Hand-over note: paper cup robot kit

The customer sells craft kits through toy and museum shops. They want a paper cup robot for children from six up: a ready-built motor base that drives round a table under a cup the child has decorated. It has to turn away when it reaches the table's edge, because a robot that falls off comes back as a complaint. They expect 50,000 a year.

What they need:
- It runs on a smooth table at 80 to 130 mm/s. It need not run straight.
- It turns away from the edge at whatever angle it arrives, with the cup on or with an empty drinks can in the cup's place.
- The can weighs 30 g and is 66 mm across, on a standing ring of about 50 mm.
- The cup is their stock 6 oz cup, used mouth down: rim 86 mm outside with a 3 mm bead, closed end 69 mm, 52 mm high. It must lift off freely, so nothing electrical goes in it.
- One AAA cell (IEC LR03, at most 10.5 by 44.5 mm, 1.5 V) gives two hours of running. A cell put in backwards must do no harm.
- It can be switched on and off with the cup in place.
- Decorated and with its cell it weighs at most 85 g, and stands within 120 mm high and 150 mm wide for the shop shelf.
- The face should show some life as it drives. The child needs no scissors.
- Toy safety is to EN 71-1 and EN IEC 62115. The battery compartment opens only with a tool, and nothing small but the cell may come loose when it is open.

The whole kit should leave the factory at no more than 4 euros.

The maker is a toy moulder with hand assembly. They want plain open-and-shut moulds, with side-moving cores on one small part at most, and no adjusting of finished robots on the line.

---

Heights are from the table. x is to the right and y toward the nose, from the middle of the base.

**What the table's edge asks for**

1. **Load cases.** The decorated robot should weigh about 75 g, or 0.74 N. With the can in place of about 10 g of cup and decoration it is 75 − 10 + 30 = 95 g, or 0.93 N. The hard case is the edge: the nose must drop far enough to start a turn, but not so far that the robot tips over.

2. **Sensing the edge: a third wheel, set crosswise.** Infrared sensors with two motors would work, but they need a board and a voltage booster for the 1.5 V cell. The second motor adds 17 g, which makes 92 g against the limit of 85. Two motors at 0.22 A for two hours also take 0.88 Ah, about all that an AAA cell holds. The 4 euro aim settles it: one motor, no board. A small crosswise wheel turns all the time, just clear of the table. When the nose drops, it lands and carries the nose to the right.

**Fitting it under an 86 mm cup**

3. **Layout.** The base is 81 mm across. Cell and motor end to end would take 44.5 + 25 + 9.5 mm of shaft = 79 mm, more than the 78.2 mm inside the rim, with no nose yet. So the cell lies crosswise at y 14.4 and the motor lengthwise behind it. From the rear come the axle (y −30), the turning wheel (about y 4.6), the cell and the nose rollers. The weight must stay between axle and turning wheel. Motor (17 g at y −6.5) and cell (11.5 g at y 14.4) balance at y 1.9, and the gears at the rear draw the whole further back.

4. **Cup seat.** The top plate's rim has the cup's own taper, so the cup sits by its weight and lifts off. The flat between the bosses is about 61 mm across and takes the can's 50 mm ring. The switch knob stands at 13 mm, midway between the base's rim at 7.5 and the cup's bead at 18.5.

**One motor, two directions**

5. **Gear train.** A worm (1:20) turns an upright idler, whose 12 teeth drive 24 on the crown shaft. The crown gear's 30 teeth drive two 16-tooth pinions a quarter turn apart, one on the axle and one on the turning shaft. Separate trains for the two wheels would need more gears and shafts. The reduction is 20 × 2 × 16/30 = 21.3. At 3,500 rpm the axle makes 164 rpm, and a 12 mm wheel runs at 103 mm/s.

6. **Torque.** With an estimated 27 % efficiency, 0.3 mN m at the motor gives 0.3 × 21.3 × 0.27 = 1.7 mN m, or 0.29 N at the tyre. Rolling drag at a tenth of 0.93 N is 0.09 N. Stall gives 5.8 mN m. If the whole 0.93 N stood on the drive tyre at a friction of 0.8, it would slip at 4.5 mN m. The tyre is therefore the clutch.

7. **One driven wheel on the axle.** Of the pair on the axle, only the left wheel is driven. The right one turns loose on the axle, so the pair does not resist the swing.

8. **Turning wheel.** It is 7 mm across and moves at 60 mm/s, slower than the drive tyre, which tightens the turn. On a level shaft at the pinion's height of 6 mm it would have to be 10.9 mm across and would run 2.2 mm into the motor's cradle. So the shaft slopes down 3.7°. It also leans 3° to the right, which puts the wheel at x 1.8 and moves weight onto the drive tyre during the swing.

**A nose that notices either side**

9. **Two rollers on a rocker.** A single middle roller would still be on the table when a wheel crossed a glancing edge. Both rollers here run outside the wheel behind them, the left by 1.9 mm and the right by about 5. The rocker keeps both on the table and tips 3° each way. With one roller over the edge its pivot can fall 25.1 × sin 3° = 1.3 mm. The turning wheel, drawn 0.55 mm over the table, needs 0.55 × 54.5/34.6 = 0.87 mm there.

10. **Getting back on.** Both rollers end in cones that point the way the nose swings, to climb the edge. They are toed 8° to the right, so the robot leaves the edge in an arc. The price is that it always runs in an arc, of 56.3/tan 8° = 400 mm radius. The right roller has a rubber tyre, whose grip draws the left cone back up.

**Materials and making at 50,000 a year**

- Chassis, top plate, gear case, battery cover, loose wheel and rollers: ABS, injection moulded. Notches for axle, turning shaft and rocker open upward and are closed by the part above, so the moulds simply open and shut.
- Worm, spur gear, crown gear, hubs and rocker: acetal. Idler and pinions: PA6, so that unlike plastics meet at every mesh. Only the worm's mould has moving cores.
- Three tyres: natural rubber, pressed in shut moulds.
- Axle and shafts: 2 mm steel wire, nickel plated, running greased in plastic. Gears and hubs are pressed on knurls, except the idler, which turns loose on its pin.
- Contacts: brass strip, stamped and plated. The minus one carries a coiled steel spring.
- Wrapper and arch strips: thin coloured paper, 0.15 and 0.1 mm, cut beforehand. Eyes: PET film, with loose pupils that swing as the robot drives.
- Bought: size 130 motor, slide switch, capacitor, idler pin, seven 2 × 8 screws, necked cover screw, cup, pompoms, pipe cleaners, foam tape and adhesive tabs.

**Leads and cell**

Three 1 mm leads make one loop: plus contact, motor, switch, spring contact. Two forks on the battery box hold the motor's leads, with slack to lift the top off. Shoulders stand 0.5 mm proud of the plus contact, so the flat end of a reversed cell cannot reach it.

**Assembly and service**

1. Solder leads, contacts, spring, switch, motor and capacitor on the bench. Press the worm on the motor, and spur gear, pinions and hubs on their shafts. Stretch on the tyres, and slip the loose wheel on the axle and the rollers on the rocker.
2. Drop contacts, switch, nose rocker, axle and turning shaft into the chassis from above.
3. Build the gearbox in the gear case: idler, motor, crown shaft. Press on the crown gear from below and screw on the top plate (three screws).
4. Grease teeth and bearings, lower the gearbox onto the chassis and fit four screws. The rear posts fit closely and set the mesh; the front ones have more play.
5. Test the running direction and the edge turn.
6. At home: fit the cell, close the cover, decorate the cup and set it on.

For service, four screws free the top plate and gearbox together.

**Check against the brief**

- Speed 80 to 130 mm/s: not shown. The 103 is for the motor's rated 0.3 mN m. A drag of 0.09 N asks only 0.09 × 6 / (21.3 × 0.27) = 0.09 mN m, where a straight line to stall at 1 mN m gives about 4,500 rpm, or 133 mm/s. Before release the speed with a fresh cell must be measured and the reduction raised to suit. It slows as the cell runs down, and the speed after two hours is to be tested.
- Turning away with the cup: to be tested. The estimate is 2 to 6 s for a turn. On a very grippy table it may fall from a right-hand edge met at 5° or less, if set down overhanging. The roller set farther out, as the can requires, must cure this too.
- Turning away with the can: missed. By estimate a tall can falls from a right-hand edge met at 20° or less, and instructions that ask for a square approach don't cure that. The wall at the right roller's outer end already meets the rim, so before release the base must be widened on that side and the roller set farther out, to leave room for the swing, and tested there with can and cup. How far out is still to be worked out, and with it the place of the rocker's pivot, which must stay midway between the rollers.
- Cup and cell fit: met. The cell's 10.5 by 44.5 mm has 11.3 between the walls and 47.6 between the contacts. Can: to be tested. Its 50 mm ring fits the flat, but its 66 mm body must start above the bosses, which are up to 5.5 mm high. Reversed cell: met.
- Two hours: met by calculation, 0.22 A × 2 h = 0.44 Ah, half of what the cell holds.
- Switch with the cup on: met.
- Mass 85 g: met by estimate, 75 g.
- Height 120 mm, width 150 mm: met, about 100 and 134.
- Lively face, no scissors: met.
- Compartment opened by tool: met. Nothing small loose but the cell: met by calculation. The screw stays in the cover, and the small-parts cylinder's longest slant is √(31.7² + 57.1²) = 65.3 mm. A cover just long enough for the cell and its screw, 60 mm, might still fit in it, so the screw and the tongue stand farther out and make it 66 mm long. The rest of EN 71-1 and EN IEC 62115: to be tested.
- Plain moulds: met, with moving cores for the worm alone. No adjusting: not shown, as it hangs on the turning wheel's height.
- 4 euros: not costed. Parts, moulds and hand assembly have to be added up before release. One motor, no board and simple moulds serve it.

The model doesn't have the changes due before release yet: it still has the narrower base, the right roller farther in and the reduction of 21.3.

The weak spot is the turning wheel's height. After tyre stretch, play and sag, about 0.37 mm is expected to remain, and nothing adjusts it. A crumb or table seam higher than that will nudge the robot round. The mouldings' tolerances are not yet in that figure. They must be summed before the moulds are cut, and the wheel drawn higher if they use up the gap.

design.py (build123d, millimetres) builds the pieces and their assembly, and ends with product, the parts list, where each made piece names the folder of its shop programs. Its other words: bodies: what moves as one, the first standing still; joins: how the copies of a body hold; joints: a tree, each at 0 in the pose drawn; holds_by: the pair that keeps a setting, or hand, or load; lifted: off the floor for this move; stops: copies that meet at the end of a range; couples: gears, screws, belts and cables; rolls: how it runs on the floor; cables: drawn only; order: each copy with the way it comes from, and how far; show: about six seconds of the product at work; slack: loose by nature, but captive; along: threaded on before the wire is fixed; in_place: wound, tied or threaded where it sits; carries: the load of its use; yearly: how many are made in a year; spec: the ratings, loads, sizes and flows of such a product; turn: leaves its place by turning; drives: what moves each axis; tools: tool points with their payload. Part 1 of 2:

FILE: design.py
"""Paper cup robot: a one-motor drive module that turns away from a table's edge, under a decorated paper cup.

Heights are measured from the table. The axle is toward -y; the nose, which leads, is toward +y.
The crown gear drives the axle and a crosswise turning wheel that hangs just clear of the table.
The nose runs on two rollers at the ends of a rocker, each outside the track of the wheel behind it. While either is
past the edge, the turning wheel is down and swings the nose clockwise. It runs slower than the tyre, which tightens the swing,
and the guide roller stands far out on the right, to leave room to swing through at a glancing edge. With a can in the cup's place
that room is still too small: the base must be widened there and the roller set farther out before release.
Both rollers are toed to the right. The guide roller's rubber tyre draws the left roller's cone back onto the table,
and leads the robot off the edge in an arc.
"""
import math
from functools import cache

from build123d import *


# ---- Mouldings, shafts and screws
WALL, RIB, DRAFT, CORE_DRAFT, LEAN = 1.4, 1.2, 1, 0.5, 0.05  # lean: the draft of a short wall, in mm
SHAFT_D, BEARING_D, SLIP_D, PRESS_D, HUB_D = 2, 2.2, 2.1, 1.94, 3.8
END_PLAY, THRUST_PLAY, LEAD_IN, SHAFT_POINT = 0.2, 0.05, 0.3, 0.2
BORE_FLOOR = 0.9  # closes the bore of a gear or hub at a shaft's end, and stops it when it is pressed on
FIT, ROOM, NOTCH_RUN = 0.1, 0.5, 3  # play of a seated part, room round a moving one, a notch's straight
SCREW_D, SCREW_L, SCREW_PITCH, HEAD_D, HEAD_H = 2, 8, 0.9, 3.8, 1.66  # cross-head tapping screw 2 x 8
NECK_D, NECK_L, CAPTIVE_D = 1.4, 2.6, 1.7  # the cover screw's neck, in a hole that its thread can't drop through
SCREW_GRIP = SCREW_L - 0.5  # height of the boss that hides the cover screw's tip
PILOT_MOUTH, PILOT_DEPTH, CLEAR_D, WELL_D, BOSS_D = 1.65, 7.5, 2.3, 4.2, 4.4
SUNK, WELL_FLOOR = 1.9, 1.6  # depth of the cover screw's head; thickness under a pillar screw's head

# ---- Chassis
CHASSIS_D, BELLY, KERB, EDGE_R = 81, 2.5, 7.5, 0.4
FLOOR = BELLY + WALL
SLOT_X0, SLOT_X1, SLOT_END, SLOT_R, SLOT_MOUTH_R = 16.2, 23.2, -23, 0.8, 0.6
PILLAR_R, POST_D, SLEEVE_D, SPIGOT = 35.5, 4.1, 6.2, 1
FRONT_PILLAR_ANGLES, FRONT_SLEEVE_Z, FRONT_GUSSET_W = (36, -48), 15, 5  # right and left, each clear of its roller
REAR_PILLAR_ANGLE, REAR_SLEEVE_Z, REAR_GUSSET_W = 20, 9.8, 5.8
GUSSET_TOP, GUSSET_END = 7, 39.8  # the rib from each post to the rim
THRUST_WALL, BEARING_WALL_W, BEARING_WALL_H, END_WALL_W, END_WALL_TOP = 1.6, 8, 2.3, 4, 6.5
MARK_X, MARK_Y, MARK_D, MARK_DEPTH = 29, -20, 2.5, 0.1  # the ejector pins' marks in the floor
AXLE_WINDOW, TURN_WINDOW, SHAFT_SLOT_L = 8.4, 7, 11  # across the two pinions, and under the turning shaft's low end
SOCKET_PLAY = (0.35, 0.1)  # front, rear: the rear pair sets the gears' mesh

# ---- Top plate: its rear sleeves, blades and wheel guards stand in view under the cup
TOP, TOP_RIM_Z, RIM_LAND, GATE_FLAT = 27, 22.3, 1.2, 0.3
CEILING = TOP - WALL
RING_R, RING_HOLE_D, RING_PLACES = 35.3, 1.6, 20
SOCKET_R, SOCKET_D, SOCKET_HOLE_D, SOCKET_H = 34, 7, 3.8, 4.7
OVAL_ARC, OVAL_W, OVAL_H = 7, 6.5, 5.5
BLADE_T, BLADE_REAR, BLADE_FRONT, WEB_AT = 1.5, 2.6, 3, 0.9
GUARD_R, GUARD_ARCH_R = 38.4, 8.2  # in plan, and about the axle
PAD_L, PAD_T = 1.9, 1.1  # the pads that close the shafts' notches
MOTOR_RIB_W, MOTOR_RIBS_AT = 10, (4, 20)
JOURNAL_Z, JOURNAL_END = 24.1, 26.2  # mouth and floor of the blind bearings

# ---- Wheels
WHEEL_D, AXLE_Y = 12, -30
AXLE_Z = WHEEL_D / 2
AXLE_L = 42
TYRE_W, TYRE_SEAT_D, TYRE_STRETCH, TYRE_AT, HUB_FLANGE, WHEEL_R = 3.8, 9, 0.3, 0.8, 0.5, 0.3
WHEEL_HUB_L = TYRE_AT + TYRE_W
LOOSE_STEPS = ((WHEEL_D, 4.7), (9.4, 5.6), (6.4, 6.3))  # diameter, and where it ends

# ---- Turning wheel
# Its shaft slopes down to the nose and leans to the right, which keeps weight on the drive tyre during the swing.
# Drawn 0.55 over the table, it clears it by 0.37 in use: its tyre grows 0.1 on the hub, and play and sag under the weight take 0.08.
TURN_WHEEL_D, TURN_SEAT_D = 7, 4.8
TURN_SLOPE, TURN_SKEW, TURN_PLAY, TURN_FLOAT = 3.7, 3, 0.3, 0.15
TURN_PINION_Y, TURN_HUB_Y = -26, 1.9
TURN_SHAFT_Y0 = TURN_PINION_Y + BORE_FLOOR
TURN_SHAFT_L = TURN_HUB_Y + WHEEL_HUB_L - BORE_FLOOR - TURN_SHAFT_Y0

# ---- Nose: a rocker, pivoted midway between the treads of its two rollers
NOSE_Y, NOSE_TOE, ROCK = 26.3, 8, 3  # the toe gives arcs of 400 mm radius
ROLLER_X, GUIDE_X, GUIDE_Y = -23.7, 26, 22.8  # both cones point to +x, the way the nose swings
ROLLER_D, ROLLER_TIP_D, ROLLER_TREAD, ROLLER_L = 9, 3.4, 0.8, 9.3
GUIDE_D, GUIDE_SEAT_D, GUIDE_TYRE_W, GUIDE_FLANGE_D, GUIDE_TIP_D, GUIDE_L, GUIDE_BORE_L = 7, 4.8, 1.6, 6.4, 1.6, 4.8, 3.4
BEAM_T, BEAM_Z0, BEAM_Z1, BEAM_Y, STUB_ROOT_L = 2.1, 3.4, 7.5, 25, 1.5
ROCKER_W, ROCKER_Y0, ROCKER_Y1, TRUNNION_L, SADDLE_W, SADDLE_TOP = 3, 23.6, 30, 1.8, 4.8, 5.2
BEAM_FORK_X, BEAM_PLAY, TYRE_ROOM = -12.8, 0.15, 0.7  # the left fork; the beam's play each side in its forks; room behind the guide tyre
NOSE_Z, GUIDE_Z = ROLLER_D / 2, GUIDE_D / 2
GUIDE_SEAT_L = END_PLAY + GUIDE_TYRE_W
ROCKER_X = (ROLLER_X + (END_PLAY + ROLLER_TREAD) / 2 + GUIDE_X + END_PLAY + GUIDE_TYRE_W / 2) / 2

# ---- Gear train: worm 1 : 20, spur 12 : 24, crown 30 : 16 to the axle and to the turning wheel
PRESSURE_ANGLE, THINNING = 20, 0.15  # each tooth is thinned by this share of the module
CROWN_MODULE, CROWN_TEETH, CROWN_D, CROWN_FACE, CROWN_LAND, CROWN_TOP, CROWN_R = 0.4, 30, 13.2, 0.9, 0.2, 12.8, 0.8
AXLE_PINION_TEETH, PINION_W, AXLE_PINION_X = 16, 4.2, -8.6
TURN_PINION_TEETH, PINION_SHIFT = 16, 0.25
MODULE, WORM_PITCH_D, WORM_L, WORM_SHAFT_PAST, WORM_WHEEL_TEETH = 0.5, 5, 6, 1.2, 20
IDLER_TEETH, SPUR_TEETH, IDLER_HOLLOW_R, SPUR_HOLLOW_R = 12, 24, 3.3, 4.1
WORM_WHEEL_W, SPUR_W, SPUR_L = 3, 2.5, 4
CROWN_SHAFT_Z, CROWN_SHAFT_L, COLLAR_D, COLLAR_T, IDLER_PIN_L = 9.7, 16, 3.2, 0.6, 12
CROWN_PITCH_Z = AXLE_Z + CROWN_MODULE * AXLE_PINION_TEETH / 2
TURN_MESH_Y = AXLE_Y + CROWN_MODULE * CROWN_TEETH / 2
TURN_MESH_Z = CROWN_PITCH_Z - CROWN_MODULE * TURN_PINION_TEETH / 2
IDLER_X = -(WORM_PITCH_D + MODULE * WORM_WHEEL_TEETH) / 2
IDLER_BEARING = math.degrees(math.acos(IDLER_X / (MODULE * (IDLER_TEETH + SPUR_TEETH) / 2)))  # as seen from the crown shaft
IDLER_Y = AXLE_Y + IDLER_X * math.tan(math.radians(IDLER_BEARING))
WORM_LEAD = math.pi * MODULE
REDUCTION = WORM_WHEEL_TEETH * SPUR_TEETH / IDLER_TEETH * AXLE_PINION_TEETH / CROWN_TEETH

# ---- Motor (size 130 can) and gear case
MOTOR_W, MOTOR_H, MOTOR_L, MOTOR_Y, MOTOR_Z = 20, 15, 25, -19, 17.9
MOTOR_NOSE, MOTOR_TAIL, MOTOR_SHAFT_OUT = (6, 1.6), (10, 2.3), 9.5
MOTOR_RPM, MOTOR_RATED, MOTOR_STALL, GEAR_EFFICIENCY = 3500, 0.0003, 0.001, 0.27  # N m at 1.5 V
TAG_X, TAG_UP, TAG_L = 7, 3, 3
CHEEK_Y, CHEEK_TOP, STOP_X = MOTOR_Y + 1.5, MOTOR_Z + 1, TAG_X + ROOM
CRADLE_Z = MOTOR_Z - MOTOR_H / 2 - RIB
SHELF_Z, LIP_Y, LIP_X0, LIP_X1, LIP_TOP = 13.4, -36.6, -8.7, 7, 19.5
SHELF_TOP, SHELF_CORNER_Y, LIP_END_Y = SHELF_Z + RIB, -27.5, -31
CASE_SCREWS = ((8.6, -25), (14.2, -4), (-14.2, -4))
TURN_BEARINGS_Y = (MOTOR_Y - RIB / 2, TURN_HUB_Y - TURN_PLAY - RIB / 2)
TURN_PINION_L = TURN_BEARINGS_Y[0] - RIB / 2 - TURN_PLAY - TURN_PINION_Y
COLLAR_Z = SHELF_TOP + SPIGOT + END_PLAY  # the crown shaft hangs on its collar, and is bare where the motor's shaft points at it
WORM_WHEEL_Z = MOTOR_Z - WORM_WHEEL_W / 2
GEARS_TOP = JOURNAL_Z - END_PLAY
SPUR_HUB_Z = GEARS_TOP - FIT - SPUR_L
IDLER_PIN_Z = JOURNAL_END - END_PLAY - IDLER_PIN_L

# ---- Battery box, for an IEC LR03 (AAA) cell
CELL_D, CELL_L, CELL_Y, CELL_Z = 10.3, 44.3, 14.4, 9.2
POCKET_L, POCKET_W, POCKET_TOP = 48.2, 11.3, 14.7
BOX_TOP = POCKET_TOP + RIB
OVER_BOX = BOX_TOP + 1
LEAD_D, FORK_X, FORK_W, FORK_H = 1, 12, 4.2, 2.5  # the leads lie in two forks on the box
PIP_GUARD = 0.5  # shoulders beside the plus contact: only the cell's pip, 0.8 high at least, reaches it
CONTACT_T, CONTACT_W, CONTACT_L, CONTACT_SEAT = 0.3, 6, 7, 13
CLIP_L, CLIP_SLOT, CONTACT_TAG_W, CONTACT_TAG_L = 5, 0.6, 2.4, 6
CLIP_RAMP_W, CLIP_RAMP_H = 0.7, 1.4  # the lead-in on each end wall, which spreads the clip
CONTACT_X = POCKET_L / 2
CONTACT_PINCH, CONTACT_SPRUNG, TAG_HOLE_D = 0.1, 3, 1.2  # sprung: degrees that the clip closes when free
TAG_HOLE = ((CONTACT_TAG_W - CONTACT_W) / 2, CONTACT_TAG_L - CONTACT_TAG_W / 2)  # aside, and over the wall
SHROUD_X, SHROUD_Y0, SHROUD_Y1 = 25.6, 10.4, 21.2  # walls that shield the tags from the open side
SPRING_D, SPRING_WIRE, SPRING_FREE = 4, 0.35, 6.5
SPRING_L = 2 * (CONTACT_X - CONTACT_T) - CELL_L
COVER_PLAY, COVER_SCREW, LUG_D, TONGUE_W, TONGUE_L = 0.15, (33.5, 12.3), 6.4, 6, 3.4  # from lug to tongue 66 mm: too long for the small-parts cylinder
LUG_TOP = BELLY + SUNK + RIB
TONGUE_X = -POCKET_L / 2 - RIB - 0.7  # edge of the floor that the tongue lies on
TONGUE_TOP = FLOOR + RIB

# ---- Slide switch, SS-12F15 size: its knob reaches the rim, midway between the kerb and the cup's bead
SWITCH_X, SWITCH_Y, SWITCH_Z = -34, 0, 13
SWITCH_L, SWITCH_H, SWITCH_DEPTH, SWITCH_PIN_PITCH, SWITCH_PIN_L = 10.6, 5.7, 5, 3, 3
EARS_L, EARS_T, EARS_PITCH, EAR_HOLE_D, EAR_SLOT = 19.5, 0.4, 15, 2.2, 1.8
KNOB, KNOB_OUT, SWITCH_TRAVEL = 3, 6, 3
PANEL_TOP, PANEL_NOTCH_W, PANEL_NOTCH_H, LEDGE_W = 18, 7.6, 4, 1

# ---- Cup and wrapper
BOARD, WRAPPER_PAPER = 0.35, 0.15
RIM_D, RIM_Z, BEAD_D = 86, 20, 3
BEAD_CURL = 305
CUP_END_D, CUP_TOP, CUP_RECESS = 68.6, 71, 5
WRAPPER_Z0, WRAPPER_Z1, WRAPPER_GAP = 21, 70.4, 0.4
GLUE = 0.03  # bond line between papers
MOUTH_R = RIM_D / 2 - BEAD_D
CUP_SLOPE = (MOUTH_R + BOARD - CUP_END_D / 2) / (CUP_TOP - RIM_Z)
CUP_LEAN = math.degrees(math.atan(CUP_SLOPE))
CUP_FLOOR = CUP_TOP - CUP_RECESS

# ---- Face and pompoms
FACE_ANGLE, EYE_ANGLE, EYE_Z = 7.5, 27, 56
EYE_D, EYE_FLANGE, EYE_BACK_T, DOME_H, DOME_R, DOME_T = 15, 0.6, 0.4, 2.8, 2, 0.3
PUPIL_D, PUPIL_T, PUPIL_DROP = 9.4, 0.3, 1.85
TAPE_T, EYE_TAPE = 0.3, 8
TEAL_POMPOM, ORANGE_POMPOM, YELLOW_POMPOM = (13, -12.6, -6), (13, -0.3, -16), (15, 12.8, -10)  # diameter, x, y
POMPOM_FLAT = 0.4  # pressed flat where it is stuck on

# ---- Arch: two strips folded across each other, so that their folds wind round a square
PAPER, FOLD_R = 0.1, 0.1
ARCH_HALF_SPAN, ARCH_RISE, ARCH_SHOULDER, ARCH_HALF_DIAGONAL = 25.1, 25.7, 1.7, 9.2
ARCH_CORNERS, ARCH_TURN = 73, 92  # degrees from corner to corner: the square twists as it is drawn out
ARCH_MARGIN = 0.13  # share of a fold that each edge of the strip leaves free for the other strip's fold

# ---- Arms: two lengths of 4 mm pipe cleaner, from the shoulder to the turn round the wrist
PILE_D, TUFT_PITCH = 3.8, 1.8
ROOT_D, ROOT_L, ROOT_ANGLE, ROOT_TAB = 3.2, 14, 14, (10, 9, 1.2)
RAISED_ROOT_Z, LOWERED_ROOT_Z = 37.5, 42
RAISED_ARM = ((-46, 0, 40.5), (-52.5, 0, 42.5), (-56.5, 0, 44.5), (-58, 0, 47), (-55.5, 0, 52), (-51, 0, 60), (-47.5, 0, 66.5),
              (-44.5, 0, 71), (-43, 0, 75), (-43.5, 0, 78.5), (-45, 0, 83), (-46, 0, 86), (-45, 0, 87.5), (-42.5, 0, 87.5),
              (-41, 0, 86), (-41, -1, 82.5), (-41, -2, 79), (-38.5, -2, 78.5), (-35.5, -2, 77), (-36.5, -2, 75), (-40, -2, 74),
              (-42, -3, 73.5), (-44.5, -1, 72), (-43.5, 2, 71), (-42, 0, 71))
LOWERED_ARM = ((44.5, 0, 43.5), (51.5, -1, 43), (59.5, -3, 41.5), (67.5, -5, 39.5), (71.5, -7, 38.5), (71.5, -9, 37.5), (66, -12, 37),
               (58.5, -16, 36), (53, -19, 36.5), (51.5, -20, 33.5), (51, -21, 28), (51, -22, 21.5), (49.5, -22, 18.5), (47, -22, 18),
               (44.5, -22, 21.5), (44.5, -22, 25.5), (46.5, -22, 29), (48, -22, 32.5), (45.5, -22, 34.5), (43, -22, 38),
               (43.5, -22, 40), (46.5, -22, 40), (49.5, -22, 39.5), (53, -20, 39), (55, -17, 35.5), (52, -21, 36))

SIDES = (1, -1)
STANDING = (Align.CENTER, Align.CENTER, Align.MIN)


def level(z):
    return Plane.XY.offset(z)


def polar(radius, degrees):
    """A place in plan, at an angle from the nose toward +x."""
    return radius * math.sin(math.radians(degrees)), radius * math.cos(math.radians(degrees))


def cup_inside(z):
    """Radius of the cup's inner face at a height."""
    return MOUTH_R - (z - RIM_Z) * CUP_SLOPE


def cup_outside(z):
    """Radius of the wrapper's outer face at a height."""
    return cup_inside(z) + BOARD + GLUE + WRAPPER_PAPER


FRONT_PILLARS = [polar(PILLAR_R, angle) for angle in FRONT_PILLAR_ANGLES]
REAR_PILLARS = [polar(PILLAR_R, 180 - side * REAR_PILLAR_ANGLE) for side in SIDES]
PILLARS = ((FRONT_PILLARS, FRONT_SLEEVE_Z), (REAR_PILLARS, REAR_SLEEVE_Z))
CROWN_AT, IDLER_AT = (0, AXLE_Y), (IDLER_X, IDLER_Y)
AXLE_BEARINGS = [(side * (SLOT_X0 - WALL / 2), AXLE_Y) for side in SIDES]
ROLLER_AT = Location((ROLLER_X, NOSE_Y), -NOSE_TOE)  # in plan; its x runs along the roller
GUIDE_AT = Location((GUIDE_X, GUIDE_Y), -NOSE_TOE)
SKEWED = Location(CROWN_AT, -TURN_SKEW) * Pos(0, -AXLE_Y)  # turns a plan about the crown shaft, into line with the turning shaft


def on_turning_shaft(y):
    """A place on the turning shaft; its z runs down the shaft toward the nose."""
    return SKEWED * Location((0, TURN_MESH_Y, TURN_MESH_Z), (-90 - TURN_SLOPE, 0, 0)) * Pos(0, 0, y - TURN_MESH_Y)


def rocked(x):
    """How far the rocker rises at x before it is stopped."""
    return abs(x - ROCKER_X) * math.sin(math.radians(ROCK))


def patch(z, x0, x1, y0, y1):
    """A level rectangle between two x and two y."""
    with BuildSketch(level(z)) as sketch:
        with Locations(((x0 + x1) / 2, (y0 + y1) / 2)):
            Rectangle(abs(x1 - x0), abs(y1 - y0))
    return sketch.sketch


def discs(z, places, diameter):
    """Level circles at some places."""
    with BuildSketch(level(z)) as sketch:
        with Locations(*places):
            Circle(diameter / 2)
    return sketch.sketch


def notch(at, along, width, top):
    """A round-bottomed notch for a shaft, open upward, with a lead-in at the height of its wall's top."""
    half, mouth = width / 2, top - Vector(at).Z
    with BuildSketch(Plane(at, x_dir=Vector(0, 0, 1).cross(along.direction), z_dir=along.direction)) as sketch:
        with Locations((0, NOTCH_RUN / 2)):
            SlotCenterToCenter(NOTCH_RUN, width, rotation=90)
        Polygon((-half, mouth - LEAD_IN), (half, mouth - LEAD_IN), (half + 2 * LEAD_IN, mouth + LEAD_IN), (-half - 2 * LEAD_IN, mouth + LEAD_IN), align=None)
    return sketch.sketch


def section(*corners):
    """The half section of a round piece, as radius and height."""
    with BuildSketch(Plane.XZ) as sketch:
        Polygon(*corners, align=None)
    return sketch.sketch


def hollow(inner_r, outer_r, mouth, floor):
    """The half section of a drafted ring that cores out a wheel."""
    return section((inner_r, mouth), (outer_r, mouth), (outer_r - LEAN, floor), (inner_r + LEAN, floor))


def bore(diameter, z0, z1):
    """The half section of a through bore with a lead-in at each end."""
    r = diameter / 2
    return section((0, z0), (r + LEAD_IN, z0), (r, z0 + LEAD_IN), (r, z1 - LEAD_IN), (r + LEAD_IN, z1), (0, z1))


def blind_bore(diameter, mouth, floor):
    """The half section of a blind bore with a lead-in."""
    r, inward = diameter / 2, math.copysign(LEAD_IN, floor - mouth)
    return section((0, mouth), (r + LEAD_IN, mouth), (r, mouth + inward), (r, floor), (0, floor))


# ================================================================ Drive module

def make_battery_vault(wall=0):
    """The room for the cell, open downward; with a wall, the box round it."""
    half_l, half_w, top = POCKET_L / 2 + wall, POCKET_W / 2 + wall, POCKET_TOP + wall
    lean = (top - BELLY) * math.tan(math.radians(CORE_DRAFT))
    with BuildPart() as vault:
        with BuildSketch(Plane.YZ) as arch:
            Polygon((CELL_Y - half_w, BELLY), (CELL_Y + half_w, BELLY), (CELL_Y + half_w - lean, top), (CELL_Y - half_w + lean, top), align=None)
            fillet(arch.vertices().group_by(Axis.Y)[-1], CELL_D / 2 + wall)
        extrude(amount=half_l + 1, both=True)
        extrude(patch(BELLY, -half_l, half_l, 0, 2 * CELL_Y), top, taper=CORE_DRAFT, mode=Mode.INTERSECT)
    return vault.part


def lug_outline(z, width):
    """The cover's neck and screw lug."""
    with BuildSketch(level(z)) as sketch:
        with Locations(COVER_SCREW):
            Circle(width / 2)
            Rectangle(COVER_SCREW[0] - POCKET_L / 2 + 0.5, width, align=(Align.MAX, Align.CENTER))
    return sketch.sketch


def wheel_slots(z, wall=0):
    """The two slots for the wheels, or with a wall the rim round them."""
    with BuildSketch(level(z)) as sketch:
        with Locations([(side * (SLOT_X0 + SLOT_X1) / 2, SLOT_END + wall) for side in SIDES]):
            RectangleRounded(SLOT_X1 - SLOT_X0 + 2 * wall, CHASSIS_D / 2, SLOT_R + wall, align=(Align.CENTER, Align.MAX))
    return sketch.sketch


def tongue_gate():
    """The opening under the box's end wall, for the cover's tongue."""
    return patch(BELLY, TONGUE_X, -CELL_L / 2, CELL_Y - TONGUE_W / 2 - 2 * COVER_PLAY, CELL_Y + TONGUE_W / 2 + 2 * COVER_PLAY)


def beam_outline(z, room=0):
    """The rocker's beam, from the left roller's tip past its hub to the guide roller; or the room round it."""
    half = BEAM_T / 2 + room
    spine = (ROLLER_AT * Pos(ROLLER_L + END_PLAY - room, 0), Pos(ROCKER_X + ROCKER_W / 2, BEAM_Y), GUIDE_AT * Pos(room - END_PLAY, 0))
    rear, front = [[(place * Pos(0, side * half)).position for place in spine] for side in (-1, 1)]
    with BuildSketch(level(z)) as sketch:
        Polygon(*rear, *front[::-1], align=None)
    return sketch.sketch


def rocker_hub(z, room=0):
    """The rocker's hub between its trunnions, or the room round it."""
    half, ends = ROCKER_W / 2 + room, min(room, END_PLAY)
    return patch(z, ROCKER_X - half, ROCKER_X + half, ROCKER_Y0 - ends, ROCKER_Y1 + ends)


def make_post(top):
    """A post on the floor, with a lead-in for its sleeve."""
    r = POST_D / 2 - (top - FLOOR) * math.tan(math.radians(CORE_DRAFT))
    with BuildPart() as post:
        revolve(section((0, FLOOR), (POST_D / 2, FLOOR), (r, top - LEAD_IN), (r - LEAD_IN, top), (0, top)))
    return post.part


def make_beam_forks(y0):
    """Two slotted ribs across the rocker's beam, from the battery box forward; the right one runs into its post.
    They take the rollers' drag, and keep both rollers off the edges of their windows."""
    (right, y1), height = FRONT_PILLARS[0], END_WALL_TOP - BELLY
    with BuildPart() as forks:
        for x in (BEAM_FORK_X, right):
            extrude(patch(BELLY, x - RIB / 2, x + RIB / 2, y0, y1), height, taper=CORE_DRAFT)
        extrude(beam_outline(BELLY, BEAM_PLAY), height, taper=-CORE_DRAFT, mode=Mode.SUBTRACT)
        extrude(beam_outline(END_WALL_TOP, BEAM_PLAY + LEAD_IN), -LEAD_IN, taper=45, mode=Mode.SUBTRACT)
    return forks.part


@cache
def make_chassis():
    box_x, box_y0, box_y1 = POCKET_L / 2 + RIB, CELL_Y - POCKET_W / 2 - RIB, CELL_Y + POCKET_W / 2 + RIB
    vault, box, hatch = make_battery_vault(), make_battery_vault(RIB), (CONTACT_W + ROOM) / 2
    beam_forks = make_beam_forks(box_y1 - RIB / 2)
    with BuildPart() as pocket:
        add(vault)
        for side in SIDES:  # the shoulders that keep a reversed cell off the plus contact
            extrude(patch(LUG_TOP, CONTACT_X - CONTACT_T - PIP_GUARD, box_x, CELL_Y + side * (hatch + FIT), CELL_Y + side * POCKET_W),
                    BOX_TOP - LUG_TOP, taper=-CORE_DRAFT, mode=Mode.SUBTRACT)
    with BuildPart() as room:
        extrude(discs(KERB, [(0, 0)], CHASSIS_D - 2 * WALL), FLOOR - KERB, taper=DRAFT)
        extrude(wheel_slots(FLOOR, WALL), KERB - FLOOR, taper=CORE_DRAFT, mode=Mode.SUBTRACT)

    with BuildPart() as chassis:
        # Tray, with its rim led round the two wheel slots
        extrude(discs(BELLY, [(0, 0)], CHASSIS_D), KERB - BELLY, taper=DRAFT)
        extrude(wheel_slots(KERB), BELLY - KERB, taper=CORE_DRAFT, mode=Mode.SUBTRACT)
        fillet(chassis.edges().filter_by(lambda e: e.bounding_box().size.Z > WALL and e.center().Y < AXLE_Y), SLOT_MOUTH_R)
        add(room.part, mode=Mode.SUBTRACT)
        fillet(chassis.edges().group_by(Axis.Z)[-1] + chassis.edges().group_by(Axis.Z)[0], EDGE_R)
        extrude(discs(FLOOR, [(side * MARK_X, MARK_Y) for side in SIDES], MARK_D), -MARK_DEPTH, mode=Mode.SUBTRACT)

        # Four posts, on which the sleeves stand, each with a rib out to the rim and two to its sides
        gussets = ((FRONT_GUSSET_W, [180 - angle for angle in FRONT_PILLAR_ANGLES]), (REAR_GUSSET_W, (0, 0)))
        for (places, sleeve_z), (width, turns) in zip(PILLARS, gussets):
            post = make_post(sleeve_z + SPIGOT)
            with Locations(places):
                add(post)
            seats = [Location(place, turn) for place, turn in zip(places, turns)]
            with BuildSketch(level(FLOOR)):
                with Locations(seats):
                    Rectangle(width, RIB)
                    Rectangle(RIB, width / 2, align=(Align.CENTER, Align.MAX))
            extrude(amount=sleeve_z - END_PLAY - FLOOR, taper=CORE_DRAFT)
            with BuildSketch(level(FLOOR)):
                with Locations(seats):
                    Rectangle(RIB + FIT, GUSSET_END - PILLAR_R, align=(Align.CENTER, Align.MAX))
            extrude(amount=GUSSET_TOP - FLOOR, taper=CORE_DRAFT)

        # Battery box, with the forks for the leads and the housing for the cover's lug
        add(box)
        for x in (side * FORK_X for side in SIDES):
            extrude(patch(POCKET_TOP, x - RIB / 2, x + RIB / 2, CELL_Y - FORK_W / 2, CELL_Y + FORK_W / 2), RIB + FORK_H, taper=DRAFT)
            extrude(patch(BOX_TOP, x - RIB, x + RIB, CELL_Y - LEAD_D / 2, CELL_Y + LEAD_D / 2), FORK_H, mode=Mode.SUBTRACT)
        extrude(lug_outline(FLOOR, LUG_D + 2 * COVER_PLAY + 2 * RIB), LUG_TOP + RIB - FLOOR, taper=DRAFT)
        extrude(discs(LUG_TOP, [COVER_SCREW], BOSS_D), SCREW_GRIP, taper=DRAFT)

        # Saddles for the rocker's trunnions, and a wall at the outer end of each roller
        for y0, y1 in ((box_y1 - RIB / 2, ROCKER_Y0 - END_PLAY), (ROCKER_Y1 + END_PLAY, ROCKER_Y1 + TRUNNION_L + LEAD_IN + RIB)):
            extrude(patch(FLOOR, ROCKER_X - SADDLE_W / 2, ROCKER_X + SADDLE_W / 2, y0, y1), SADDLE_TOP - FLOOR)
        with BuildSketch(level(FLOOR)):
            with Locations(ROLLER_AT * Pos(-END_PLAY - RIB / 2, 0)):
                Rectangle(RIB, END_WALL_W)
            with Locations(GUIDE_AT * Pos(GUIDE_L + END_PLAY + RIB / 2, 0)):
                Rectangle(RIB, GUIDE_TIP_D + ROOM)
                Rectangle(WALL + ROOM, RIB, align=(Align.MIN, Align.MAX))
                Rectangle(RIB, RIB, align=(Align.MIN, Align.CENTER))
        extrude(amount=END_WALL_TOP - FLOOR)

        # Wall beside the axle pinion, which takes the axle's thrust
        thrust_x = AXLE_PINION_X - END_PLAY
        extrude(patch(FLOOR, thrust_x - THRUST_WALL, thrust_x, REAR_PILLARS[1][1] - RIB / 2, AXLE_Y + BLADE_REAR), KERB - FLOOR, taper=CORE_DRAFT)

        # Bearing walls of the turning shaft
        for y in TURN_BEARINGS_Y:
            extrude(SKEWED * patch(FLOOR, -BEARING_WALL_W / 2, BEARING_WALL_W / 2, y - RIB / 2, y + RIB / 2),
                    on_turning_shaft(y).position.Z + BEARING_WALL_H - FLOOR, taper=CORE_DRAFT)

        # Switch pocket: a panel with a slot for each ear, and two cheeks with a ledge and a back stop each
        half, back, ear = SWITCH_L / 2 + FIT, SWITCH_X + SWITCH_DEPTH + FIT, EARS_L / 2 + ROOM
        with BuildSketch(level(FLOOR)):
            add(patch(0, SWITCH_X - WALL, back + WALL, SWITCH_Y - half - WALL, SWITCH_Y + half + WALL))
            add(patch(0, SWITCH_X - WALL, SWITCH_X + EAR_SLOT + WALL, SWITCH_Y - ear - WALL, SWITCH_Y + ear + WALL))
        extrude(amount=PANEL_TOP - FLOOR, taper=CORE_DRAFT)
        extrude(patch(PANEL_TOP, SWITCH_X - FIT, SWITCH_X + EAR_SLOT, SWITCH_Y - ear, SWITCH_Y + ear), FLOOR - PANEL_TOP, taper=CORE_DRAFT, mode=Mode.SUBTRACT)
        ledge = SWITCH_Z - SWITCH_H / 2
        extrude(patch(PANEL_TOP, SWITCH_X - FIT, back + FIT, SWITCH_Y - half - FIT, SWITCH_Y + half + FIT),
                ledge - PANEL_TOP, taper=CORE_DRAFT, mode=Mode.SUBTRACT)
        extrude(patch(PANEL_TOP, SWITCH_X - FIT, back + 2 * WALL, SWITCH_Y - half + LEDGE_W, SWITCH_Y + half - LEDGE_W),
                FLOOR - PANEL_TOP, taper=CORE_DRAFT, mode=Mode.SUBTRACT)
        extrude(patch(PANEL_TOP, SWITCH_X - 2 * WALL, SWITCH_X + WALL, SWITCH_Y - PANEL_NOTCH_W / 2, SWITCH_Y + PANEL_NOTCH_W / 2),
                SWITCH_Z - PANEL_NOTCH_H / 2 - PANEL_TOP, taper=DRAFT, mode=Mode.SUBTRACT)

        # Hollows in the underside
        add(pocket.part, mode=Mode.SUBTRACT)
        extrude(lug_outline(BELLY, LUG_D + 2 * COVER_PLAY), LUG_TOP - BELLY, taper=CORE_DRAFT, mode=Mode.SUBTRACT)
        extrude(tongue_gate(), TONGUE_TOP + COVER_PLAY - BELLY, taper=3, mode=Mode.SUBTRACT)
        for side, reach in zip(SIDES, (RIB, SPRING_FREE)):  # the contacts go in over the end walls, the minus one with its spring at full length
            extrude(patch(OVER_BOX, side * (CONTACT_X - CONTACT_T - reach - ROOM), side * (box_x + RIB), CELL_Y - hatch, CELL_Y + hatch),
                    CONTACT_SEAT - OVER_BOX, taper=DRAFT, mode=Mode.SUBTRACT)
            with BuildSketch(Plane.XZ.offset(-CELL_Y)):  # ramp for the clip
                Polygon((side * (box_x - CLIP_RAMP_W), CONTACT_SEAT), (side * box_x, CONTACT_SEAT), (side * box_x, CONTACT_SEAT - CLIP_RAMP_H), align=None)
            extrude(amount=CONTACT_W / 2 + FIT, both=True, mode=Mode.SUBTRACT)

        # Windows in the floor: axle pinion; turning pinion, shaft and wheel; rocker and rollers
        rear_wall, front_wall = [y - RIB / 2 for y in TURN_BEARINGS_Y]
        turning = ((TURN_WINDOW, TURN_PINION_Y - ROOM, rear_wall), (SHAFT_D + 2 * ROOM, front_wall - SHAFT_SLOT_L, front_wall),
                   (TURN_WHEEL_D + 2 * ROOM, TURN_HUB_Y - TURN_PLAY, box_y0 - LEAD_IN))
        rollers = ((ROLLER_AT, 2 * END_PLAY, ((-END_PLAY, ROLLER_D / 2), (ROLLER_TREAD, ROLLER_D / 2), (ROLLER_L + END_PLAY, ROLLER_TIP_D / 2 + FIT))),
                   (GUIDE_AT, TYRE_ROOM, ((-FIT, GUIDE_D / 2 + FIT), (GUIDE_SEAT_L + END_PLAY, GUIDE_D / 2 + FIT), (GUIDE_L + END_PLAY, GUIDE_TIP_D / 2 + FIT))))
        with BuildSketch(level(BELLY)):
            add(patch(0, thrust_x, AXLE_PINION_X + PINION_W + ROOM, AXLE_Y - AXLE_WINDOW / 2, AXLE_Y + AXLE_WINDOW / 2))
            add([SKEWED * patch(0, -width / 2, width / 2, y0, y1) for width, y0, y1 in turning])
            add([beam_outline(0, ROOM), rocker_hub(0, ROOM)])
            for place, behind, edge in rollers:
                with Locations(place):
                    Polygon(*[(x, -r - behind) for x, r in edge], *[(x, r + 2 * END_PLAY) for x, r in edge[::-1]], align=None)
        extrude(amount=WALL, mode=Mode.SUBTRACT)

        # Forks that guide the rocker's beam
        add(beam_forks)

        # Notches: the weight lifts axle and rocker against the top plate, and the turning shaft lies on the bottom
        for x, y in AXLE_BEARINGS:
            extrude(notch((x, y, AXLE_Z - FIT), Axis.X, BEARING_D, KERB), WALL / 2 + END_PLAY, both=True, mode=Mode.SUBTRACT)
        extrude(notch((thrust_x, AXLE_Y, AXLE_Z - END_PLAY), Axis.X, BEARING_D + 2 * END_PLAY, KERB), THRUST_WALL + FIT, both=True, mode=Mode.SUBTRACT)
        for bearing in map(on_turning_shaft, TURN_BEARINGS_Y):
            extrude(notch(bearing.position + Vector(0, 0, FIT), bearing.z_axis, BEARING_D, bearing.position.Z + BEARING_WALL_H), RIB, both=True, mode=Mode.SUBTRACT)
        extrude(notch((ROCKER_X, (ROCKER_Y0 + ROCKER_Y1) / 2, NOSE_Z - FIT), Axis.Y, BEARING_D, SADDLE_TOP),
                (ROCKER_Y1 - ROCKER_Y0) / 2 + TRUNNION_L + LEAD_IN, both=True, mode=Mode.SUBTRACT)

        # Screw holes
        for places, sleeve_z in PILLARS:
            extrude(discs(sleeve_z + SPIGOT, places, PILOT_MOUTH), -min(sleeve_z + SPIGOT - FLOOR, PILOT_DEPTH), taper=CORE_DRAFT, mode=Mode.SUBTRACT)
        extrude(discs(LUG_TOP + SCREW_L, [COVER_SCREW], PILOT_MOUTH), -SCREW_L, taper=CORE_DRAFT, mode=Mode.SUBTRACT)
    return chassis.part


def ovals(z, width):
    """The two oval bosses, which stand round the rear screws."""
    with BuildSketch(level(z)) as sketch:
        for side in SIDES:
            with BuildLine(mode=Mode.PRIVATE):
                spine = CenterArc((0, 0), RING_R, side * REAR_PILLAR_ANGLE - 90 - OVAL_ARC / 2, OVAL_ARC)
            SlotArc(spine, width)
    return sketch.sketch


def make_wheel_guards():
    """A wall behind each wheel that follows the rim, with an arch about the axle for its lower edge."""
    with BuildPart() as guards:
        with BuildSketch(level(CEILING)):
            Circle(GUARD_R)
            Circle(GUARD_R - WALL, mode=Mode.SUBTRACT)
            with Locations([(side * (SLOT_X0 - WALL + SLOT_X1) / 2, SLOT_END) for side in SIDES]):
                Rectangle(SLOT_X1 - SLOT_X0 + WALL, CHASSIS_D / 2, align=(Align.CENTER, Align.MAX), mode=Mode.INTERSECT)
        extrude(amount=KERB - CEILING, taper=CORE_DRAFT)
        for x, y in AXLE_BEARINGS:  # tied to the blades
            extrude(patch(CEILING, x - RIB / 2, x + RIB / 2, y - BLADE_REAR - WALL, y), KERB - CEILING, taper=CORE_DRAFT)
        with Locations((0, AXLE_Y, AXLE_Z)):
            Cylinder(GUARD_ARCH_R, CHASSIS_D, rotation=(0, 90, 0), mode=Mode.SUBTRACT)
    return guards.part


@cache
def make_top_plate():
    guards = make_wheel_guards()
    with BuildPart() as plate:
        # Disc, with a rim at the cup's own taper: the cup sits on it
        top_r, rim_r = cup_inside(TOP), cup_inside(TOP_RIM_Z + RIM_LAND)
        revolve(section((0, CEILING), (rim_r - WALL - (CEILING - TOP_RIM_Z) * CUP_SLOPE, CEILING), (rim_r - WALL, TOP_RIM_Z),
                        (rim_r, TOP_RIM_Z), (rim_r, TOP_RIM_Z + RIM_LAND), (top_r, TOP), (0, TOP)))
        fillet(plate.edges().group_by(Axis.Z)[-1], LEAD_IN)

        # A flat keeps the gate's mark off the cup
        extrude(patch(TOP_RIM_Z, rim_r - GATE_FLAT, RIM_D, -rim_r, rim_r), TOP - TOP_RIM_Z, taper=-DRAFT, mode=Mode.SUBTRACT)

        # Bosses on top
        extrude(discs(TOP, [polar(SOCKET_R, 0)], SOCKET_D), SOCKET_H, taper=DRAFT)
        extrude(ovals(TOP, OVAL_W), OVAL_H, taper=DRAFT)
        extrude(ovals(TOP + OVAL_H, WELL_D + FIT), -OVAL_H, taper=DRAFT, mode=Mode.SUBTRACT)

        # Sleeves of the pillars
        for places, sleeve_z in PILLARS:
            extrude(discs(CEILING, places, SLEEVE_D), sleeve_z - CEILING, taper=CORE_DRAFT)

        # Blades that close the axle's notches and carry the weight onto it, webbed to the rear sleeves
        for (x, y), (sleeve_x, sleeve_y) in zip(AXLE_BEARINGS, REAR_PILLARS):
            extrude(patch(CEILING, x - BLADE_T / 2, x + BLADE_T / 2, y - BLADE_REAR, y + BLADE_FRONT), KERB + FIT - CEILING, taper=CORE_DRAFT)
            extrude(patch(CEILING, sleeve_x, x, sleeve_y + WEB_AT, sleeve_y + WEB_AT + WALL), REAR_SLEEVE_Z + ROOM - CEILING, taper=CORE_DRAFT)
            extrude(patch(KERB + FIT, x - PAD_T / 2, x + PAD_T / 2, y - PAD_L / 2, y + PAD_L / 2), AXLE_Z + SHAFT_D / 2 - KERB - FIT)
        add(guards)

        # Bearings of crown shaft and idler pin, bosses for the gear case, and ribs that hold the motor down
        extrude(discs(CEILING, [CROWN_AT, IDLER_AT], BOSS_D), JOURNAL_Z - CEILING, taper=DRAFT)
        extrude(discs(CEILING, CASE_SCREWS, BOSS_D), SHELF_TOP - CEILING, taper=CORE_DRAFT)
        for y in (MOTOR_Y + along for along in MOTOR_RIBS_AT):
            extrude(patch(CEILING, -MOTOR_RIB_W / 2, MOTOR_RIB_W / 2, y - RIB / 2, y + RIB / 2), MOTOR_Z + MOTOR_H / 2 - CEILING)

        # Bulkhead between the front sleeves, whose lower edge stops the left roller's rise, and a blade that stops the beam's right end
        (right, _), (left, _) = FRONT_PILLARS
        for x0, x1, bottom in ((left + RIB, right, FRONT_SLEEVE_Z + ROOM), (ROLLER_X, right - POST_D, ROLLER_D + rocked(ROLLER_X + END_PLAY))):
            extrude(patch(CEILING, x0, x1, NOSE_Y - WALL / 2, NOSE_Y + WALL / 2), bottom - CEILING, taper=CORE_DRAFT)
        extrude(patch(CEILING, right - BLADE_T / 2, right + BLADE_T / 2, GUIDE_Y - ROOM, NOSE_Y), BEAM_Z1 + rocked(right + ROOM) - CEILING, taper=CORE_DRAFT)

        # Blade across it, with two feet that carry the nose on the rocker's trunnions
        feet = NOSE_Z + SHAFT_D / 2
        extrude(patch(CEILING, ROCKER_X - BLADE_T / 2, ROCKER_X + BLADE_T / 2, ROCKER_Y0 - TRUNNION_L, ROCKER_Y1 + TRUNNION_L), feet - CEILING, taper=CORE_DRAFT)
        extrude(patch(feet, ROCKER_X - BLADE_T, ROCKER_X + BLADE_T, ROCKER_Y0 - LEAD_IN, ROCKER_Y1 + LEAD_IN), BEAM_Z1 + ROOM - feet, mode=Mode.SUBTRACT)

        # Tab that holds the switch down and closes its panel
        tab = PANEL_NOTCH_W / 2 - END_PLAY
        extrude(patch(CEILING, SWITCH_X - FIT - RIB, SWITCH_X - FIT, SWITCH_Y - tab, SWITCH_Y + tab), SWITCH_Z + PANEL_NOTCH_H / 2 - CEILING, taper=CORE_DRAFT)
        extrude(patch(CEILING, SWITCH_X - LEDGE_W, SWITCH_X + SWITCH_DEPTH - LEDGE_W, SWITCH_Y - RIB / 2, SWITCH_Y + RIB / 2),
                SWITCH_Z + SWITCH_H / 2 - CEILING, taper=CORE_DRAFT)

        # Shrouds beside the contacts' tags, each with a rib that keeps the clip from riding up
        with BuildSketch(level(CEILING)):
            for side in SIDES:
                clip_y = CELL_Y + side * CONTACT_W / 4
                add(patch(0, side * SHROUD_X, side * (SHROUD_X + RIB), SHROUD_Y0, SHROUD_Y1))
                add(patch(0, side * (CONTACT_X + FIT), side * SHROUD_X, clip_y - RIB / 2, clip_y + RIB / 2))
        extrude(amount=CONTACT_SEAT + 2 * CONTACT_T + FIT - CEILING, taper=CORE_DRAFT)

        # Screw wells, the rear ones running on up through their bosses, and the sockets that take the posts
        mouth = TOP + OVAL_H
        for (places, sleeve_z), play in zip(PILLARS, SOCKET_PLAY):
            extrude(discs(mouth, places, WELL_D + FIT), sleeve_z + SPIGOT + WELL_FLOOR - mouth, taper=CORE_DRAFT, mode=Mode.SUBTRACT)
            extrude(discs(sleeve_z, places, POST_D + play), SPIGOT, taper=3, mode=Mode.SUBTRACT)
            extrude(discs(sleeve_z, places, POST_D + play + 2 * LEAD_IN), 2 * LEAD_IN, taper=45, mode=Mode.SUBTRACT)
            extrude(discs(sleeve_z, places, CLEAR_D), SCREW_L, mode=Mode.SUBTRACT)

        # Ring of holes; the bosses and a screw well take four of its places
        step = 360 / RING_PLACES
        ring = [polar(RING_R, k * step) for k in range(1, RING_PLACES)]
        ring = [hole for hole in ring if all(math.dist(hole, well) > SLEEVE_D / 2 for well in FRONT_PILLARS + REAR_PILLARS)]
        extrude(discs(TOP, ring, RING_HOLE_D), -WALL, mode=Mode.SUBTRACT)
        extrude(discs(TOP + SOCKET_H, [polar(SOCKET_R, 0)], SOCKET_HOLE_D), -SOCKET_H - WALL, taper=CORE_DRAFT, mode=Mode.SUBTRACT)
        for place, diameter in ((CROWN_AT, BEARING_D), (IDLER_AT, SLIP_D)):
            extrude(discs(JOURNAL_Z, [place], diameter), JOURNAL_END - JOURNAL_Z, mode=Mode.SUBTRACT)
            extrude(discs(JOURNAL_Z, [place], diameter + 2 * LEAD_IN), LEAD_IN, taper=45, mode=Mode.SUBTRACT)
        extrude(discs(SHELF_TOP, CASE_SCREWS, PILOT_MOUTH), CEILING - SHELF_TOP - 2 * WALL, taper=CORE_DRAFT, mode=Mode.SUBTRACT)
    return plate.part


def motor_bay():
    """The room for the motor, drawn at the top of the cradle."""
    half = MOTOR_W / 2 + FIT
    return patch(SHELF_TOP, -half, half, MOTOR_Y - FIT, MOTOR_Y + MOTOR_L + FIT)


@cache
def make_gear_case():
    # Only its lip over the crown gear shows
    inner, rear = MOTOR_W / 2 + FIT, MOTOR_Y + MOTOR_L + FIT
    outer, front = inner + RIB, MOTOR_Y - FIT - RIB
    ring_d = BOSS_D + 2 * RIB
    with BuildPart() as case:
        # Shelf under the gears, running on as a flange round the motor
        with BuildSketch(level(SHELF_Z)):
            Polygon((LIP_X0, LIP_Y), (LIP_X1, LIP_Y), (LIP_X1, AXLE_Y), (outer, SHELF_CORNER_Y), (outer, rear + RIB), (-outer, rear + RIB),
                    (-outer, SHELF_CORNER_Y), (LIP_X0, AXLE_Y + RIB), align=None)
            with Locations(*CASE_SCREWS):
                Circle(ring_d / 2)
        extrude(amount=RIB)

        # Cradle: a tub below the flange, side walls and stops for the motor's tail above it
        extrude(patch(SHELF_Z, -outer, outer, front, rear - END_PLAY), CRADLE_Z - SHELF_Z, taper=DRAFT)
        for side in SIDES:
            with BuildSketch(level(SHELF_TOP)):
                add(patch(0, side * inner, side * outer, CHEEK_Y, rear + RIB))
                add(patch(0, side * STOP_X, side * outer, rear, rear + RIB))
            extrude(amount=CHEEK_TOP - SHELF_TOP, taper=CORE_DRAFT)
        extrude(motor_bay(), CRADLE_Z + RIB - SHELF_TOP, taper=DRAFT, mode=Mode.SUBTRACT)
        extrude(patch(SHELF_TOP, -STOP_X, STOP_X, rear - RIB, rear + 2 * RIB), -RIB, mode=Mode.SUBTRACT)

        # Lead-ins for the motor: at its face, and at the stops for its tail
        for top, y0, y1 in ((SHELF_TOP, MOTOR_Y - FIT - LEAD_IN, CHEEK_Y), (CHEEK_TOP, MOTOR_Y, rear + LEAD_IN)):
            extrude(patch(top, -inner, inner, y0, y1), -1.5 * LEAD_IN, taper=45, mode=Mode.SUBTRACT)

        # Pads that close the turning shaft's notches
        for y in TURN_BEARINGS_Y:
            extrude(SKEWED * patch(CRADLE_Z, -PAD_L / 2, PAD_L / 2, y - PAD_T / 2, y + PAD_T / 2),
                    on_turning_shaft(y).position.Z + SHAFT_D / 2 + TURN_FLOAT - CRADLE_Z, taper=CORE_DRAFT)

        # Lip, turned in at each end
        with BuildSketch(level(SHELF_TOP)):
            add(patch(0, LIP_X0, LIP_X1, LIP_Y, LIP_END_Y))
            add(patch(0, LIP_X0 + RIB, LIP_X1 - RIB, LIP_Y + RIB, AXLE_Y), mode=Mode.SUBTRACT)
        extrude(amount=LIP_TOP - SHELF_TOP, taper=DRAFT)

        # Bearing of the crown shaft, seat of the idler, and sockets for the top plate's bosses
        extrude(discs(SHELF_TOP, [CROWN_AT], BOSS_D), SPIGOT)
        extrude(discs(SHELF_TOP, [IDLER_AT], BOSS_D), WORM_WHEEL_Z - END_PLAY - SHELF_TOP)
        extrude(discs(SHELF_TOP, CASE_SCREWS, ring_d), SPIGOT)
        extrude(discs(SHELF_TOP + SPIGOT, CASE_SCREWS, BOSS_D + FIT), -SPIGOT, taper=6, mode=Mode.SUBTRACT)
        extrude(discs(SHELF_Z, CASE_SCREWS, CLEAR_D), RIB, mode=Mode.SUBTRACT)
        for place, diameter, floor, top in ((CROWN_AT, BEARING_D, SHELF_Z, SHELF_TOP + SPIGOT), (IDLER_AT, SLIP_D, IDLER_PIN_Z, WORM_WHEEL_Z - END_PLAY)):
            extrude(discs(floor, [place], diameter), top - floor, mode=Mode.SUBTRACT)
            extrude(discs(top, [place], diameter + 2 * LEAD_IN), -LEAD_IN, taper=45, mode=Mode.SUBTRACT)
    return case.part

def make_battery_cover():
    # A strip with a screw lug at one end and a tongue at the other
    half_l, half_w = POCKET_L / 2 - COVER_PLAY, POCKET_W / 2 - COVER_PLAY
    riser = TONGUE_X + 2 * COVER_PLAY
    with BuildPart() as cover:
        with BuildSketch(level(BELLY)):
            add(patch(0, -half_l, half_l, CELL_Y - half_w, CELL_Y + half_w))
            add(lug_outline(0, LUG_D))
        extrude(amount=RIB)
        with BuildSketch(Plane.XZ.offset(-CELL_Y)):  # tongue, stepped up onto the floor
            Polygon((riser, BELLY), (-half_l, BELLY), (-half_l, BELLY + RIB), (riser + RIB, BELLY + RIB), (riser + RIB, TONGUE_TOP),
                    (TONGUE_X - TONGUE_L, TONGUE_TOP), (TONGUE_X - TONGUE_L, FLOOR + COVER_PLAY), (riser, FLOOR + COVER_PLAY), align=None)
        extrude(amount=TONGUE_W / 2, both=True)
        screw = [COVER_SCREW]
        extrude(discs(BELLY + RIB, screw, LUG_D), LUG_TOP - BELLY - RIB, taper=3)
        extrude(discs(BELLY, screw, WELL_D), SUNK, taper=DRAFT, mode=Mode.SUBTRACT)
        extrude(discs(BELLY, screw, CAPTIVE_D), SCREW_L, mode=Mode.SUBTRACT)
    return cover.part


def make_nose_rocker():
    # A deep beam with a toed stub for each roller, and a hub with two trunnions
    with BuildPart() as rocker:
        extrude(beam_outline(NOSE_Z), BEAM_Z1 - NOSE_Z, taper=CORE_DRAFT)
        extrude(beam_outline(NOSE_Z), BEAM_Z0 - NOSE_Z)
        extrude(rocker_hub(NOSE_Z), NOSE_Z - BEAM_Z0, both=True)
        extrude(GUIDE_AT * patch(BEAM_Z0, -END_PLAY - STUB_ROOT_L, -END_PLAY, -BEAM_T / 2, BEAM_T / 2), GUIDE_Z - BEAM_T / 2 - BEAM_Z0)
        stubs = [(ROLLER_AT * Pos(ROLLER_L + END_PLAY, 0, NOSE_Z), -1, ROLLER_L), (GUIDE_AT * Pos(-END_PLAY, 0, GUIDE_Z), 1, GUIDE_BORE_L)]
        trunnions = [(Location((ROCKER_X, y, NOSE_Z), 90), way, TRUNNION_L) for y, way in zip((ROCKER_Y1, ROCKER_Y0), SIDES)]
        for root, way, length in stubs + trunnions:
            with BuildSketch(Plane(root.position, z_dir=root.x_axis.direction * way).offset(-FIT)):
                Circle(SHAFT_D / 2)
            extrude(amount=FIT + length)
            chamfer(rocker.edges(Select.LAST).filter_by(GeomType.CIRCLE).sort_by_distance(root.position)[-1], SHAFT_POINT)
    return rocker.part


def gear_outline(z, module, teeth, shift=0, phase=0):
    """Involute teeth at a height, the first of them phase degrees from +x."""
    pressure, pitch_r = math.radians(PRESSURE_ANGLE), module * teeth / 2
    base, root, tip = pitch_r * math.cos(pressure), pitch_r - module * (1.25 - shift), pitch_r + module * (1 + shift)
    foot = max(base, root + 0.05)

    def flank(tooth, radius, side):
        roll = math.acos(base / max(radius, base))
        half = (math.pi / 2 + 2 * shift * math.tan(pressure) - THINNING) / teeth + math.tan(pressure) - pressure - math.tan(roll) + roll
        angle = math.radians(phase) + 2 * math.pi * tooth / teeth + side * half
        return radius * math.cos(angle), radius * math.sin(angle)

    with BuildSketch(level(z)) as sketch:
        with BuildLine():
            for k in range(teeth):
                for side in SIDES:
                    ThreePointArc(*[flank(k, r, side) for r in (foot, (foot + tip) / 2, tip)])
                Line(flank(k, tip, -1), flank(k, tip, 1))
                Polyline(flank(k, foot, 1), flank(k, root, 1), flank(k + 1, root, -1), flank(k + 1, foot, -1))
        make_face()
    return sketch.sketch


def make_axle_pinion():
    with BuildPart() as pinion:
        extrude(gear_outline(0, CROWN_MODULE, AXLE_PINION_TEETH), PINION_W)
        revolve(bore(PRESS_D, 0, PINION_W), mode=Mode.SUBTRACT)
    return pinion.part


def make_turning_pinion():
    # Its long hub runs against the rear bearing wall
    with BuildPart() as pinion:
        extrude(gear_outline(0, CROWN_MODULE, TURN_PINION_TEETH), PINION_W)
        extrude(discs(PINION_W, [(0, 0)], HUB_D), TURN_PINION_L - PINION_W)
        revolve(blind_bore(PRESS_D, TURN_PINION_L, BORE_FLOOR), mode=Mode.SUBTRACT)
    return pinion.part


def make_crown_gear():
    """Built about its pitch plane, with the teeth pointing down. Its hub runs against the shelf, which sets the depth of both meshes."""
    tip, root, top = -CROWN_MODULE, 1.25 * CROWN_MODULE, CROWN_TOP - CROWN_PITCH_Z
    outer, inner, hub_top = CROWN_D / 2, CROWN_D / 2 - CROWN_FACE, SHELF_Z - THRUST_PLAY - CROWN_PITCH_Z
    stop = CROWN_SHAFT_Z - CROWN_PITCH_Z
    root_half = CROWN_LAND / 2 + (root - tip) * math.tan(math.radians(PRESSURE_ANGLE))
    with BuildPart() as tooth:
        with BuildSketch(Plane.YZ.offset(inner)):
            Polygon((-CROWN_LAND / 2, tip), (CROWN_LAND / 2, tip), (root_half, root), (-root_half, root), align=None)
        extrude(amount=CROWN_FACE - 0.03)
    with BuildPart() as crown:
        revolve(section((0, stop - BORE_FLOOR), (HUB_D / 2 - LEAN, stop - BORE_FLOOR), (HUB_D / 2, top - RIB), (inner - 0.2, top - RIB), (inner - 0.1, root),
                        (outer, root), (outer - 0.05, top), (HUB_D / 2, top), (HUB_D / 2, hub_top), (0, hub_top)))
        fillet(crown.edges().filter_by(GeomType.CIRCLE).filter_by_position(Axis.Z, top, top).sort_by(SortBy.RADIUS)[-1], CROWN_R)
        with PolarLocations(0, CROWN_TEETH, 180 / CROWN_TEETH):
            add(tooth.part)
        revolve(blind_bore(PRESS_D, hub_top, stop), mode=Mode.SUBTRACT)
    return crown.part


def make_spur_gear():
    # Its hub ends above the motor's shaft
    with BuildPart() as gear:
        extrude(gear_outline(SPUR_L - SPUR_W, MODULE, SPUR_TEETH, -PINION_SHIFT), SPUR_W)
        extrude(discs(SPUR_L - SPUR_W, [(0, 0)], HUB_D), SPUR_W - SPUR_L, taper=CORE_DRAFT)
        revolve(hollow(HUB_D / 2 - LEAN, SPUR_HOLLOW_R, SPUR_L, SPUR_L - SPUR_W + RIB), mode=Mode.SUBTRACT)
        revolve(bore(PRESS_D, 0, SPUR_L), mode=Mode.SUBTRACT)
    return gear.part


def make_idler_gear():
    # Worm wheel and pinion in one
    length = GEARS_TOP - WORM_WHEEL_Z
    with BuildPart() as gear:
        extrude(gear_outline(0, MODULE, WORM_WHEEL_TEETH, phase=180 / WORM_WHEEL_TEETH), WORM_WHEEL_W)
        extrude(gear_outline(WORM_WHEEL_W, MODULE, IDLER_TEETH, PINION_SHIFT, IDLER_BEARING + 180 / IDLER_TEETH), length - WORM_WHEEL_W)
        revolve(hollow(BOSS_D / 2, IDLER_HOLLOW_R, 0, WORM_WHEEL_W - WALL), mode=Mode.SUBTRACT)
        revolve(bore(BEARING_D, 0, length), mode=Mode.SUBTRACT)
    return gear.part


@cache
def make_worm():
    # One right-hand start, pressed on the motor's knurled shaft
    pitch_r, flank = WORM_PITCH_D / 2, math.tan(math.radians(PRESSURE_ANGLE))
    root, past = pitch_r - 1.25 * MODULE, pitch_r + 1.2 * MODULE

    def gap(r):
        return (WORM_LEAD / 2 + THINNING * MODULE) / 2 + (r - pitch_r) * flank

    with BuildPart() as groove:
        with BuildLine() as path:
            Helix(WORM_LEAD, WORM_LEAD, pitch_r)
        sweep(section((root, -gap(root)), (past, -gap(past)), (past, gap(past)), (root, gap(root))), path.line, is_frenet=True)
    with BuildPart() as worm:
        Cylinder(pitch_r + MODULE, WORM_L, rotation=(0, 0, 45), align=STANDING)
        for turn in range(-1, math.ceil(WORM_L / WORM_LEAD) + 1):
            with Locations((0, 0, turn * WORM_LEAD)):
                add(groove.part, mode=Mode.SUBTRACT)
        revolve(bore(PRESS_D, 0, WORM_L), mode=Mode.SUBTRACT)
    return worm.part


def make_hub(seat_d):
    """A tyre's seat with a flange and a thrust boss at its inner end."""
    seat_r, boss_r = seat_d / 2, HUB_D / 2
    lean = (TYRE_W - LEAD_IN) * math.tan(math.radians(CORE_DRAFT))
    with BuildPart() as hub:
        revolve(section((0, 0), (boss_r, 0), (boss_r, END_PLAY), (seat_r + HUB_FLANGE, END_PLAY), (seat_r + HUB_FLANGE, TYRE_AT), (seat_r, TYRE_AT),
                        (seat_r - lean, WHEEL_HUB_L - LEAD_IN), (seat_r - LEAD_IN, WHEEL_HUB_L), (0, WHEEL_HUB_L)))
        revolve(blind_bore(PRESS_D, 0, WHEEL_HUB_L - BORE_FLOOR), mode=Mode.SUBTRACT)
    return hub.part


def make_wheel_hub():
    solid = make_hub(TYRE_SEAT_D)
    with BuildPart() as hub:
        add(solid)
        revolve(hollow(HUB_D / 2 + FIT, TYRE_SEAT_D / 2 - RIB + LEAN, WHEEL_HUB_L, WALL), mode=Mode.SUBTRACT)
    return hub.part


def make_turning_hub():
    return make_hub(TURN_SEAT_D)


def make_tyre(diameter=WHEEL_D, seat_d=TYRE_SEAT_D, width=TYRE_W):
    """A rubber ring as moulded; on its seat it stands about 0.1 higher all round."""
    with BuildPart() as tyre:
        Cylinder(diameter / 2, width, align=STANDING)
        fillet(tyre.edges().filter_by(GeomType.CIRCLE), WHEEL_R)
        Hole((seat_d - TYRE_STRETCH) / 2)
    return tyre.part


def make_turning_tyre():
    return make_tyre(TURN_WHEEL_D, TURN_SEAT_D)


def make_guide_tyre():
    return make_tyre(GUIDE_D, GUIDE_SEAT_D, GUIDE_TYRE_W)
